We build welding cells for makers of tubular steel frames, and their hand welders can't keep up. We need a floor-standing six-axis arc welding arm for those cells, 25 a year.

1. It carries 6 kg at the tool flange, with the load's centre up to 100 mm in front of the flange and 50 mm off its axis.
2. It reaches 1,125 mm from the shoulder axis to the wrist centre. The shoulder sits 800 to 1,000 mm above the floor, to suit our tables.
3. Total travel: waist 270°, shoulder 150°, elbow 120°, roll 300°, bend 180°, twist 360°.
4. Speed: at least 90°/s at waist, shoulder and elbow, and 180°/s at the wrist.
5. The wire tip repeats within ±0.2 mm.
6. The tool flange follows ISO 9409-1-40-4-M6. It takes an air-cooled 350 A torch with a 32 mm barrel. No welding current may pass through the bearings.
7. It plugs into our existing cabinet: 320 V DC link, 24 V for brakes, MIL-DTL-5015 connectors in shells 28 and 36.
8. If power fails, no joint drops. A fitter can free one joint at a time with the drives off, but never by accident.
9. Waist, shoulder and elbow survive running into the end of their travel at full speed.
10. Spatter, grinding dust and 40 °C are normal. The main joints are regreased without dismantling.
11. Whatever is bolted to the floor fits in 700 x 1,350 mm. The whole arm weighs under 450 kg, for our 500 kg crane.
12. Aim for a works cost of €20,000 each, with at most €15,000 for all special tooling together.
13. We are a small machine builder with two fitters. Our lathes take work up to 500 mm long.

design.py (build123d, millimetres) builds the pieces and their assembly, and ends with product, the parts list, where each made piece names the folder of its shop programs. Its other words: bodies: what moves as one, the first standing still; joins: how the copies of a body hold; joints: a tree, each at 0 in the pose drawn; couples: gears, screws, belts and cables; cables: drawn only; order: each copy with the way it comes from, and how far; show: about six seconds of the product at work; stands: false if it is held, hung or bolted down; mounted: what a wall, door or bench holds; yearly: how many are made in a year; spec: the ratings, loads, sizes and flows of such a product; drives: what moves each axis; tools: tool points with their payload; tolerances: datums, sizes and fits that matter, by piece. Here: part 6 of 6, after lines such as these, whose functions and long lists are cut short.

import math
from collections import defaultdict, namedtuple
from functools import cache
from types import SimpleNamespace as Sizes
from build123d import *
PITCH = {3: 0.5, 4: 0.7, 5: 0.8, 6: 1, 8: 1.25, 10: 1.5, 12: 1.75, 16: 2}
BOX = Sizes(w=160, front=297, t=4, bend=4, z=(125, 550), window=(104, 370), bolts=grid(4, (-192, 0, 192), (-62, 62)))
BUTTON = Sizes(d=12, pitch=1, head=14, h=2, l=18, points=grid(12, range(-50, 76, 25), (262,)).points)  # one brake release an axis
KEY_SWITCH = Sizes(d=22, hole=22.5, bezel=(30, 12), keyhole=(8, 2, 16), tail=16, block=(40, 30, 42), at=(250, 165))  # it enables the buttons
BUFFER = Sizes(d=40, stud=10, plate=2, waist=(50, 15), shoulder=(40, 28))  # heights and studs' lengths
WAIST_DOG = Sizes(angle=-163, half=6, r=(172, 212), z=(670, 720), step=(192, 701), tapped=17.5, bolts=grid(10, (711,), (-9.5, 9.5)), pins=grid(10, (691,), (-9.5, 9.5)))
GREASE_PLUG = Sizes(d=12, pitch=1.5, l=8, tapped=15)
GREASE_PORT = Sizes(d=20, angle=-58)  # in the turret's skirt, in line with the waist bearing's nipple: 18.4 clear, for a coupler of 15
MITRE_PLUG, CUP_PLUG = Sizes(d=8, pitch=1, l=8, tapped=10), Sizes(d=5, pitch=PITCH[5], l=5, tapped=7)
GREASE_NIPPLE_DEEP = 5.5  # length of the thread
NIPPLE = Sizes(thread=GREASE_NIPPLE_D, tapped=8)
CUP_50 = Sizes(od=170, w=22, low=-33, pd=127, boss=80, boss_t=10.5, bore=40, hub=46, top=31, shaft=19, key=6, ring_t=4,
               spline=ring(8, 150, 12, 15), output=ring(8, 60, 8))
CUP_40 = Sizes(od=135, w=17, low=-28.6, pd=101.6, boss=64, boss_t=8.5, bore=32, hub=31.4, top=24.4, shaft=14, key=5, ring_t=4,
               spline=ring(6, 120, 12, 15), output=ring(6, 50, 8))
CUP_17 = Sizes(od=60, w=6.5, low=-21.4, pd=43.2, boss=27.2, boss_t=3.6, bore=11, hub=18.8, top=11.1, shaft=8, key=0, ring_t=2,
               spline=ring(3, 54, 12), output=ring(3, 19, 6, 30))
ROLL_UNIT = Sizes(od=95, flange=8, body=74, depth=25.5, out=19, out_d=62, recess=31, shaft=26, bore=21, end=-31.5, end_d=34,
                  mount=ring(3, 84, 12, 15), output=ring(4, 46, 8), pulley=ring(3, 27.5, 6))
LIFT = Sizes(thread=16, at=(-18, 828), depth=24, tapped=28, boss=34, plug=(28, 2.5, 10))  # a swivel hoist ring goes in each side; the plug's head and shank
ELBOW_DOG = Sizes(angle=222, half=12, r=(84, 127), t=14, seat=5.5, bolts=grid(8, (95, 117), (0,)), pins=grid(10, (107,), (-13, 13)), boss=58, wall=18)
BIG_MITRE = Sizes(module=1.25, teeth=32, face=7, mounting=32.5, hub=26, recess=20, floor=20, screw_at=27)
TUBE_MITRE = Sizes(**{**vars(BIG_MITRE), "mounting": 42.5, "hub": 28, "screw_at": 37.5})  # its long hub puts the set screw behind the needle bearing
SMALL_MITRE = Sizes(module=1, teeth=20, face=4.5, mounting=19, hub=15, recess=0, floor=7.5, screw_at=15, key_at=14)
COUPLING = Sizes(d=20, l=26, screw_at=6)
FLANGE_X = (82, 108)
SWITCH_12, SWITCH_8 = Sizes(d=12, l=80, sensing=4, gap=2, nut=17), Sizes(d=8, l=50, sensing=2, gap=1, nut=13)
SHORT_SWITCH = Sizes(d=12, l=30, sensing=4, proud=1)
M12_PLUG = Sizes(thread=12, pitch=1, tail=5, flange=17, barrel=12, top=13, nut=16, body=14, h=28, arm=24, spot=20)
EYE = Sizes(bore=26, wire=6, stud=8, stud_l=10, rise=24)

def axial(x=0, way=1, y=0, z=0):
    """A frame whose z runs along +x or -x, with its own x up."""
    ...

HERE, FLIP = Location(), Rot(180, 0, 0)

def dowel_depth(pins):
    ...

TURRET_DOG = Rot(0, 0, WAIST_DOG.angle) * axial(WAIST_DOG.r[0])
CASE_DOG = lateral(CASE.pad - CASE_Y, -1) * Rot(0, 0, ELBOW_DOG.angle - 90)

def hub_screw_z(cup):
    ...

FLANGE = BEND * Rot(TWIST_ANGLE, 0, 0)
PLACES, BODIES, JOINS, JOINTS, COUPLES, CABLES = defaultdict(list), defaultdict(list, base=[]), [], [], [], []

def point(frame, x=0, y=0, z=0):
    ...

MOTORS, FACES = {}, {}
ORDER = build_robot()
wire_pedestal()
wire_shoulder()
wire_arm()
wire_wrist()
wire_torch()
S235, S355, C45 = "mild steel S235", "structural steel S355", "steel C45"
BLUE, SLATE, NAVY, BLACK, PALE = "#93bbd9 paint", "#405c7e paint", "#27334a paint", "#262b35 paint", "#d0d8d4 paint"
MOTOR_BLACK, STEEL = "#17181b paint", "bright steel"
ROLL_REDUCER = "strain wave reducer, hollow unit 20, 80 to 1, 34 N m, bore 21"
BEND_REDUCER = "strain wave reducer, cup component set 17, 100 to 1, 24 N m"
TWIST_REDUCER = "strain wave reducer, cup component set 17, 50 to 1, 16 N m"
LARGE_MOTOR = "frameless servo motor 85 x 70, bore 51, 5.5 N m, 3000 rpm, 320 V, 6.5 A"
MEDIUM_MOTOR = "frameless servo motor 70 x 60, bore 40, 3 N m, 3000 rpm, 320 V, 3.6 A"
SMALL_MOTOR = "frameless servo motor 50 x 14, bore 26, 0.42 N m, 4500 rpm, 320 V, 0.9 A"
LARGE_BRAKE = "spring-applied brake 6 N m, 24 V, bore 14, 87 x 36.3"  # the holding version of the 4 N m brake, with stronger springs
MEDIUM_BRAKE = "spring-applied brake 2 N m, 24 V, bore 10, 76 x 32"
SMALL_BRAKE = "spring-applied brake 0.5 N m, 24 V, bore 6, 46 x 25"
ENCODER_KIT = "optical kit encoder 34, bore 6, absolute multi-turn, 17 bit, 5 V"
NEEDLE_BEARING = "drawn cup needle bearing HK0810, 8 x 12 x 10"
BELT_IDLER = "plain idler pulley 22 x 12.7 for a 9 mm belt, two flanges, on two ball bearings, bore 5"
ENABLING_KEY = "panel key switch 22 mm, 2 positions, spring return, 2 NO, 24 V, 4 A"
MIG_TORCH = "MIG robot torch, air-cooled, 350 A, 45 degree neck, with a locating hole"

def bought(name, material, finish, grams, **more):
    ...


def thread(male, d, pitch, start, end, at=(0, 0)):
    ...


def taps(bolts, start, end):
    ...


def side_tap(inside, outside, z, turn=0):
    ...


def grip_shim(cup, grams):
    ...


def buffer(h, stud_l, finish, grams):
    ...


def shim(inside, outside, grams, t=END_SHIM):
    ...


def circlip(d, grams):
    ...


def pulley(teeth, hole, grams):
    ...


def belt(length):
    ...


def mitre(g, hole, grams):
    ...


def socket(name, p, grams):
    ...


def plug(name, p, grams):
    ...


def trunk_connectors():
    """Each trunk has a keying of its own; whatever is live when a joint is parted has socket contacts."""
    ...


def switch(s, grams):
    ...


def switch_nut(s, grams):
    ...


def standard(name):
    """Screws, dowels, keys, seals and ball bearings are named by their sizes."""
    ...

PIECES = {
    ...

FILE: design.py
    "Bend circular spline": bought(BEND_REDUCER, "cast iron", "grey steel", 75),
    "Bend flexspline": bought(BEND_REDUCER, "alloy steel", STEEL, 30),
    "Bend wave generator": bought(BEND_REDUCER, "bearing steel", STEEL, 45, threads=[side_tap(CUP_17.shaft, CUP_17.hub, hub_screw_z(CUP_17), turn) for turn in (0, 90)]),
    "Twist circular spline": bought(TWIST_REDUCER, "cast iron", "grey steel", 75),
    "Twist flexspline": bought(TWIST_REDUCER, "alloy steel", STEEL, 30),
    "Twist wave generator": bought(TWIST_REDUCER, "bearing steel", STEEL, 45, threads=[side_tap(CUP_17.shaft, CUP_17.hub, hub_screw_z(CUP_17), turn) for turn in (0, 90)]),
    "Roll reducer housing": bought(ROLL_REDUCER, "alloy steel", "grey steel", 938),
    "Roll reducer output": bought(ROLL_REDUCER, "bearing steel", STEEL, 276, threads=taps(ROLL_UNIT.output, ROLL_UNIT.out, ROLL_UNIT.out - 9)),
    "Roll reducer input": bought(ROLL_REDUCER, "alloy steel", STEEL, 120, threads=taps(ROLL_UNIT.pulley, ROLL_UNIT.end, ROLL_UNIT.end + 5)),
    "Large stator": bought(LARGE_MOTOR, "laminated silicon steel", "steel", 1170),
    "Large windings": bought(LARGE_MOTOR, "copper, potted", "copper", 140),
    "Large rotor": bought(LARGE_MOTOR, "steel ring with neodymium magnets", "nickel", 520),
    "Large brake": bought(LARGE_BRAKE, S235, "zinc steel", 820),
    "Large brake disc": bought(LARGE_BRAKE, "steel hub, aluminium disc with linings", "black linings", 80),
    "Medium stator": bought(MEDIUM_MOTOR, "laminated silicon steel", "steel", 745),
    "Medium windings": bought(MEDIUM_MOTOR, "copper, potted", "copper", 80),
    "Medium rotor": bought(MEDIUM_MOTOR, "steel ring with neodymium magnets", "nickel", 330),
    "Medium brake": bought(MEDIUM_BRAKE, S235, "zinc steel", 597),
    "Medium brake disc": bought(MEDIUM_BRAKE, "steel hub, aluminium disc with linings", "black linings", 53),
    "Small stator": bought(SMALL_MOTOR, "laminated silicon steel", "steel", 79),
    "Small windings": bought(SMALL_MOTOR, "copper, potted", "copper", 33),
    "Small rotor": bought(SMALL_MOTOR, "steel ring with neodymium magnets", "nickel", 49),
    "Small brake": bought(SMALL_BRAKE, S235, "zinc steel", 177),
    "Small brake disc": bought(SMALL_BRAKE, "steel hub, aluminium disc with linings", "black linings", 13),
    "Encoder": bought(ENCODER_KIT, "PPS-GF40", "black plastic", 20),
    "Encoder disc": bought(ENCODER_KIT, "aluminium hub, glass disc", "aluminium", 3),
    "Wrist pulley": pulley(24, 8, 11),
    "Motor pulley": pulley(30, 8, 19),
    "Bend tube pulley": pulley(30, 17, 13),
    "Roll pulley": pulley(48, 21, 40),
    "Bend belt": belt(270),
    "Roll belt": belt(300),
    "Wrist belt": belt(228),
    "Idler hub": bought(BELT_IDLER, "bearing steel", STEEL, 3),
    "Idler roller": bought(BELT_IDLER, "aluminium", "aluminium", 14),
    "Idler spacer": bought("spacer sleeve 5.3 x 8 x 3", "steel", "zinc steel", 0.7),
    "Bend tube mitre gear": mitre(TUBE_MITRE, 17, 88),
    "Bend cross mitre gear": mitre(BIG_MITRE, 8, 72),
    "Small mitre gear": mitre(SMALL_MITRE, 8, 14),
    "Coupling": bought("flexible beam coupling 20 x 26, bores 8 with keyways, 2 N m", "aluminium", "aluminium", 16, threads=[side_tap(8, COUPLING.d, z) for z in (COUPLING.screw_at, COUPLING.l - COUPLING.screw_at)]),
    "Needle bearing cup": bought(NEEDLE_BEARING, "case-hardened sheet steel", STEEL, 1.65),
    "Needle bearing needles": bought(NEEDLE_BEARING, "bearing steel 100Cr6 needles in a steel cage", STEEL, 1.35),
    "Circlip 6": circlip(6, 0.1),
    "Circlip 10": circlip(10, 0.4),
    "Circlip 14": circlip(14, 0.65),
    "Spring pin": bought("slotted spring pin ISO 8752 5 x 8, heavy duty, 17.54 kN", "spring steel", "blackened steel", 0.7),
    "Large seal sleeve": bought("needle bearing inner ring IR 20 x 25 x 26.5, hardened, plunge ground", "bearing steel", "ground steel", 37),
    "Medium seal sleeve": bought("needle bearing inner ring IR 15 x 20 x 23, hardened, plunge ground", "bearing steel", "ground steel", 25),
    "End washer M6": bought("large washer DIN 440 R 6.6 x 22 x 2", "steel", "zinc steel", 5),
    "End washer M5": bought("large washer DIN 440 R 5.5 x 18 x 2", "steel", "zinc steel", 4),
    "Board spacer": bought("spacer sleeve 3.2 x 6 x 10", "PA6", "white plastic", 0.2),
    "Power socket": socket("M12 K power socket, keyed, 630 V, 16 A", M12_PLUG, 14),
    "Encoder socket": socket("M12 A socket, keyed, 8 pins, 30 V, 2 A", M12_PLUG, 14),
    **trunk_connectors(),
    "Cabinet connector": bought("box receptacle MIL-DTL-5015, shell 28, 26 pins of size 16, 500 V, 13 A", "aluminium", "#9a9560 paint", 95),
    "Cabinet signal connector": bought("box receptacle MIL-DTL-5015, shell 36, 48 pins of size 16, 500 V, 13 A", "aluminium", "#9a9560 paint", 160),
    "Release button": bought("push button M12 x 1, momentary, recessed, one closing contact, 24 V, 2 A", "stainless steel", "stainless steel", 9,
                             threads=[thread(True, BUTTON.d, BUTTON.pitch, 0, 6 - BUTTON.l)]),
    "Key switch": bought(ENABLING_KEY, "zinc", "chrome", 55, threads=[thread(True, KEY_SWITCH.d, 1, 0, -KEY_SWITCH.tail)]),
    "Key switch block": bought(ENABLING_KEY, "PA6 V0", "black plastic", 40, threads=[thread(False, KEY_SWITCH.d, 1, -BOX.t, -KEY_SWITCH.tail - 2)]),
    "Port plug": bought("screw plug DIN 906 M20 x 1.5", "steel", "blackened steel", 17, threads=[thread(True, GREASE_PORT.d, GREASE_PLUG.pitch, 0, -GREASE_PLUG.l)]),
    "Mitre grease plug": bought("screw plug DIN 906 M8 x 1", "steel", "zinc steel", 3, threads=[thread(True, MITRE_PLUG.d, MITRE_PLUG.pitch, 0, -MITRE_PLUG.l)]),
    "Cup grease plug": bought("screw plug M5 x 5 with a hexagon socket, coated with sealant", "steel", "zinc steel", 0.6,
                              threads=[thread(True, CUP_PLUG.d, CUP_PLUG.pitch, 0, -CUP_PLUG.l)]),
    "Lifting plug": bought("threaded protective plug M16 with collar", "PA6", BLUE.replace("paint", "plastic"), 4,
                           threads=[thread(True, LIFT.thread, PITCH[LIFT.thread], 0, -LIFT.plug[2])]),
    "Grease nipple": bought("grease nipple M6, DIN 71412 A, straight", "zinc steel", "zinc steel", 3.1, threads=[thread(True, NIPPLE.thread, PITCH[NIPPLE.thread], -GREASE_NIPPLE_DEEP, 0)]),
    "Hose clamp": bought("hinged clamp with a hanging tag, for a hose of 22", "PA6", "black plastic", 14),
    "Screw plug": bought("screw plug DIN 906 M12 x 1.5", "steel", "blackened steel", 6, threads=[thread(True, GREASE_PLUG.d, GREASE_PLUG.pitch, 0, -GREASE_PLUG.l)]),
    "Torch connector": bought("central plug of a MIG torch lead, 400 A", "brass in bakelite", "black plastic", 260),
    "Power plug": plug("M12 K angled power plug, keyed, 630 V, 16 A", M12_PLUG, 30),
    "Encoder plug": plug("M12 A angled plug, keyed, 8 pins, shielded", M12_PLUG, 30),
    "Grommet": bought("sleeve grommet 4 x 6.6", "rubber EPDM", "black rubber", 0.2),
    "Washer M6": {"bought": "ISO7089 M6"},
    "Earth lug": bought("crimp ring lug M5, 2.5 mm2, for the earth wire", "copper", "tin", 1.8),
    "Gland": {"bought": "GLAND M12", "finish": "brass"},
    "Proximity switch M12": switch(SWITCH_12, 40),
    "Proximity switch M8": switch(SWITCH_8, 15),
    "Overtravel switch": switch(SHORT_SWITCH, 16),
    "Cable tie": bought("cable tie 4.8 x 200", "PA6", "black plastic", 1),
    "Button screw M4x8": {"bought": "ISO7380 M4x8", "finish": "zinc steel"},
    "Switch nut M12": switch_nut(SWITCH_12, 4.5),
    "Switch nut M8": switch_nut(SWITCH_8, 3),
    "Main friction shim": grip_shim(CUP_50, 4),
    "Elbow friction shim": grip_shim(CUP_40, 2.5),
    "Wrist friction shim": grip_shim(CUP_17, 0.5),
    "Large motor shim": shim(30, 42, 2.6),
    "Medium motor shim": shim(22, 32, 1.6),
    "Small motor shim": shim(16, 22, 0.7),
    "Bend bearing shim": bought("bearing shim ring 60 x 65 x 0.5", "steel", STEEL, 1.9),
    "Twist input shim": shim(8, 14, 0.8, 1),
    "Steady bush": bought("sintered bronze bush ISO 2795, 8 x 11 x 12", "sintered bronze", "bronze", 3.5),
    "Thrust washer": bought("plain thrust washer 8 x 15 x 1.5", "sintered bronze", "bronze", 1.3),
    "Waist buffer": buffer(*BUFFER.waist, "black rubber", 100),
    "Shoulder buffer": buffer(*BUFFER.shoulder, BLUE.replace("paint", "rubber"), 92),
    "Cap O-ring": {"bought": "ORING 47x2"},
    "Blanking plug": bought("screw plug DIN 906 M8 x 1", "steel", "blackened steel", 3, threads=[thread(True, 8, 1, 0, -8)]),
    "Terminal block": bought("plug-in terminal block, 16 poles, 400 V, 12 A", "PA6 V0", "grey plastic", 45),
    "Cable eye": bought("hinged cable guide eye M8, bore 26", "steel", "zinc steel", 35, threads=[thread(True, EYE.stud, PITCH[EYE.stud], 0, -EYE.stud_l)]),
    "Torch body": bought(MIG_TORCH, "bakelite on brass", "#b5562a plastic", 520),
    "Torch neck": bought(MIG_TORCH, "brass", "#b9ad7e paint", 110),
    "Torch nozzle": bought(MIG_TORCH, "copper", "copper", 70),
}

def dog_dowels(pins, face, way):
    """Both share the blow, so both holes are round, and one is held close to the other; each pair is reamed in one set-up or jig."""
    axes = [point(face, x, y, way * dowel_depth(pins) / 2) for x, y in pins.points]
    return {"datums": [point(face, pins.points[0][0]), axes[0]], "features": [{"at": at, "d": pins.size, "size": "H7", "position": 0.015} for at in axes]}


product = {
    "name": "Six-axis arc welding arm",
    "yearly": 25,
    "pieces": {name: PIECES.get(name) or standard(name) for name in PLACES},
    "bodies": BODIES,
    "joins": JOINS,  # every screw and set screw goes in with thread lock, and the spigots round grease with liquid gasket
    "joints": JOINTS,  # the ranges are the controller's; the buffered stops of waist, shoulder and elbow stand 2 to 8 degrees beyond them
    "couples": COUPLES,
    "tolerances": {"Elbow dog": dog_dowels(ELBOW_DOG.pins, HERE, 1), "Gear case": dog_dowels(ELBOW_DOG.pins, CASE_DOG, -1),
                   "Waist dog": dog_dowels(WAIST_DOG.pins, axial(WAIST_DOG.r[0]), 1), "Turret": dog_dowels(WAIST_DOG.pins, TURRET_DOG, -1)},

    # The wrist is coupled, and the controller makes up for it: with their motors held, a degree of roll moves bend 1/100 and twist 1/50 of a degree,
    #   and a degree of bend moves twist 1/50. Each couple gives only its own axis's share
    # rated and peak: no more than the reducer's rating, nor than motor x ratio x efficiency
    "drives": [
        {"joint": "waist", "by": MOTORS["waist"], "rated": 500, "peak": 1100, "speed": 100, "brake": True},
        {"joint": "shoulder", "by": MOTORS["shoulder"], "rated": 500, "peak": 1100, "speed": 100, "brake": True},
        {"joint": "elbow", "by": MOTORS["elbow"], "rated": 290, "peak": 640, "speed": 100, "brake": True},
        {"joint": "roll", "by": MOTORS["roll"], "rated": 34, "peak": 74, "speed": 200, "brake": True},
        {"joint": "bend", "by": MOTORS["bend"], "rated": 24, "peak": 54, "speed": 200, "brake": True, "with": "roll"},
        {"joint": "twist", "by": MOTORS["twist"], "rated": 12, "peak": 34, "speed": 300, "brake": True, "with": "roll"},  # and with bend
    ],
    "tools": [{"on": "Tool flange-1", "at": point(FLANGE, FLANGE_X[1]), "payload_kg": 6}],
    # Supply: the cabinet (415 V, three-phase, 4 kVA, left out) reaches the two cabinet connectors on the box.
    #   320 V DC link, 20 A: six servo amplifiers; 13, 13 and 8 A peak on 0.75 mm2 cores, and 2.7 A for each wrist motor on 0.5 mm2.
    #     The cabinet's contacts take 13 A and the trunks' 7.5 A; the elbow motor has two of them for each phase.
    #   24 V, 4 A, always on, through the brake board's fuse. Two contactors, one in each stop channel, must both close to open the brakes:
    #     K1 in the plus, ahead of a diode for each coil, and K2 in the coils' return. The controller reads both sides back at every stop, and won't start
    #     if one has stayed closed. Each coil has a suppressor: waist and shoulder 0.83 A, elbow 0.5 A, wrist 0.37 A each.
    #     With the drives off, a button on the box opens one brake, but only while the other hand holds the sprung key switch, which closes both poles.
    #   24 V, 0.15 A: eight proximity switches, to the controller's inputs.  5 V, 0.6 A: six encoders, to the amplifiers' inputs.
    #   Earth: from the cabinet to lugs on lid, shell, upper arm and wrist motor plate, and to each main motor through its power plug.
    # Zeros: waist, shoulder (upright), elbow and bend are checked at the edge of a switch, roll by a gauge pin, twist by its marks; dowels clock the links.
    #   Overtravel, which opens the stop circuit: one switch sees both ends of the shoulder and two those of the elbow; the wrist's two see it bend far down.
    # Waist motor, brake, encoder and switch: leads through the shell's window.  Shoulder: three leads through the lid's glands.
    # Axes 3 to 6: three trunks (power and brakes, encoders, switches) to the drum, then inside the upper arm to the elbow motor's
    #   plugs, and through the elbow shaft (two leads of 7 cores, an encoder lead and a switch lead) to the two terminal blocks,
    #   which serve the wrist motors, the wrist's switches and the elbow's overtravel switches.
    # Stop buttons on cabinet and pendant, and the gate switch of the fence that it works in, two channels:
    #   each opens a drive contactor and a brake contactor of its own, and ends the arc.
    # Welding current, 350 A: from the feeder through the hose; the insulator keeps it out of the bearings.
    #   Its screw recesses are filled with silicone once the screws are tight, before the torch holder goes on.
    "cables": CABLES,
    "order": ORDER,
    "show": [
        {"move": {"waist": -45, "shoulder": -25, "elbow": 20, "roll": 22, "bend": -35, "twist": -22}, "seconds": 1.3},
        {"move": {"waist": -25, "shoulder": 15, "elbow": 15, "roll": 50, "bend": -30, "twist": -60}, "seconds": 1.2},
        {"move": {"waist": 20, "shoulder": 15, "elbow": 15, "roll": -20, "bend": -30, "twist": 45}, "seconds": 2.2, "steady": True},
        {"move": {"waist": 25, "shoulder": -20, "elbow": -5, "roll": 0, "bend": 68, "twist": 0}, "seconds": 1},
        {"move": {"waist": 0, "shoulder": 0, "elbow": 0, "bend": 0}, "seconds": 0.8},
    ],
    "stands": False,
    "mounted": ["Floor plate-1"],
    "spec": {"grams": 395000, "volts": 320},
}
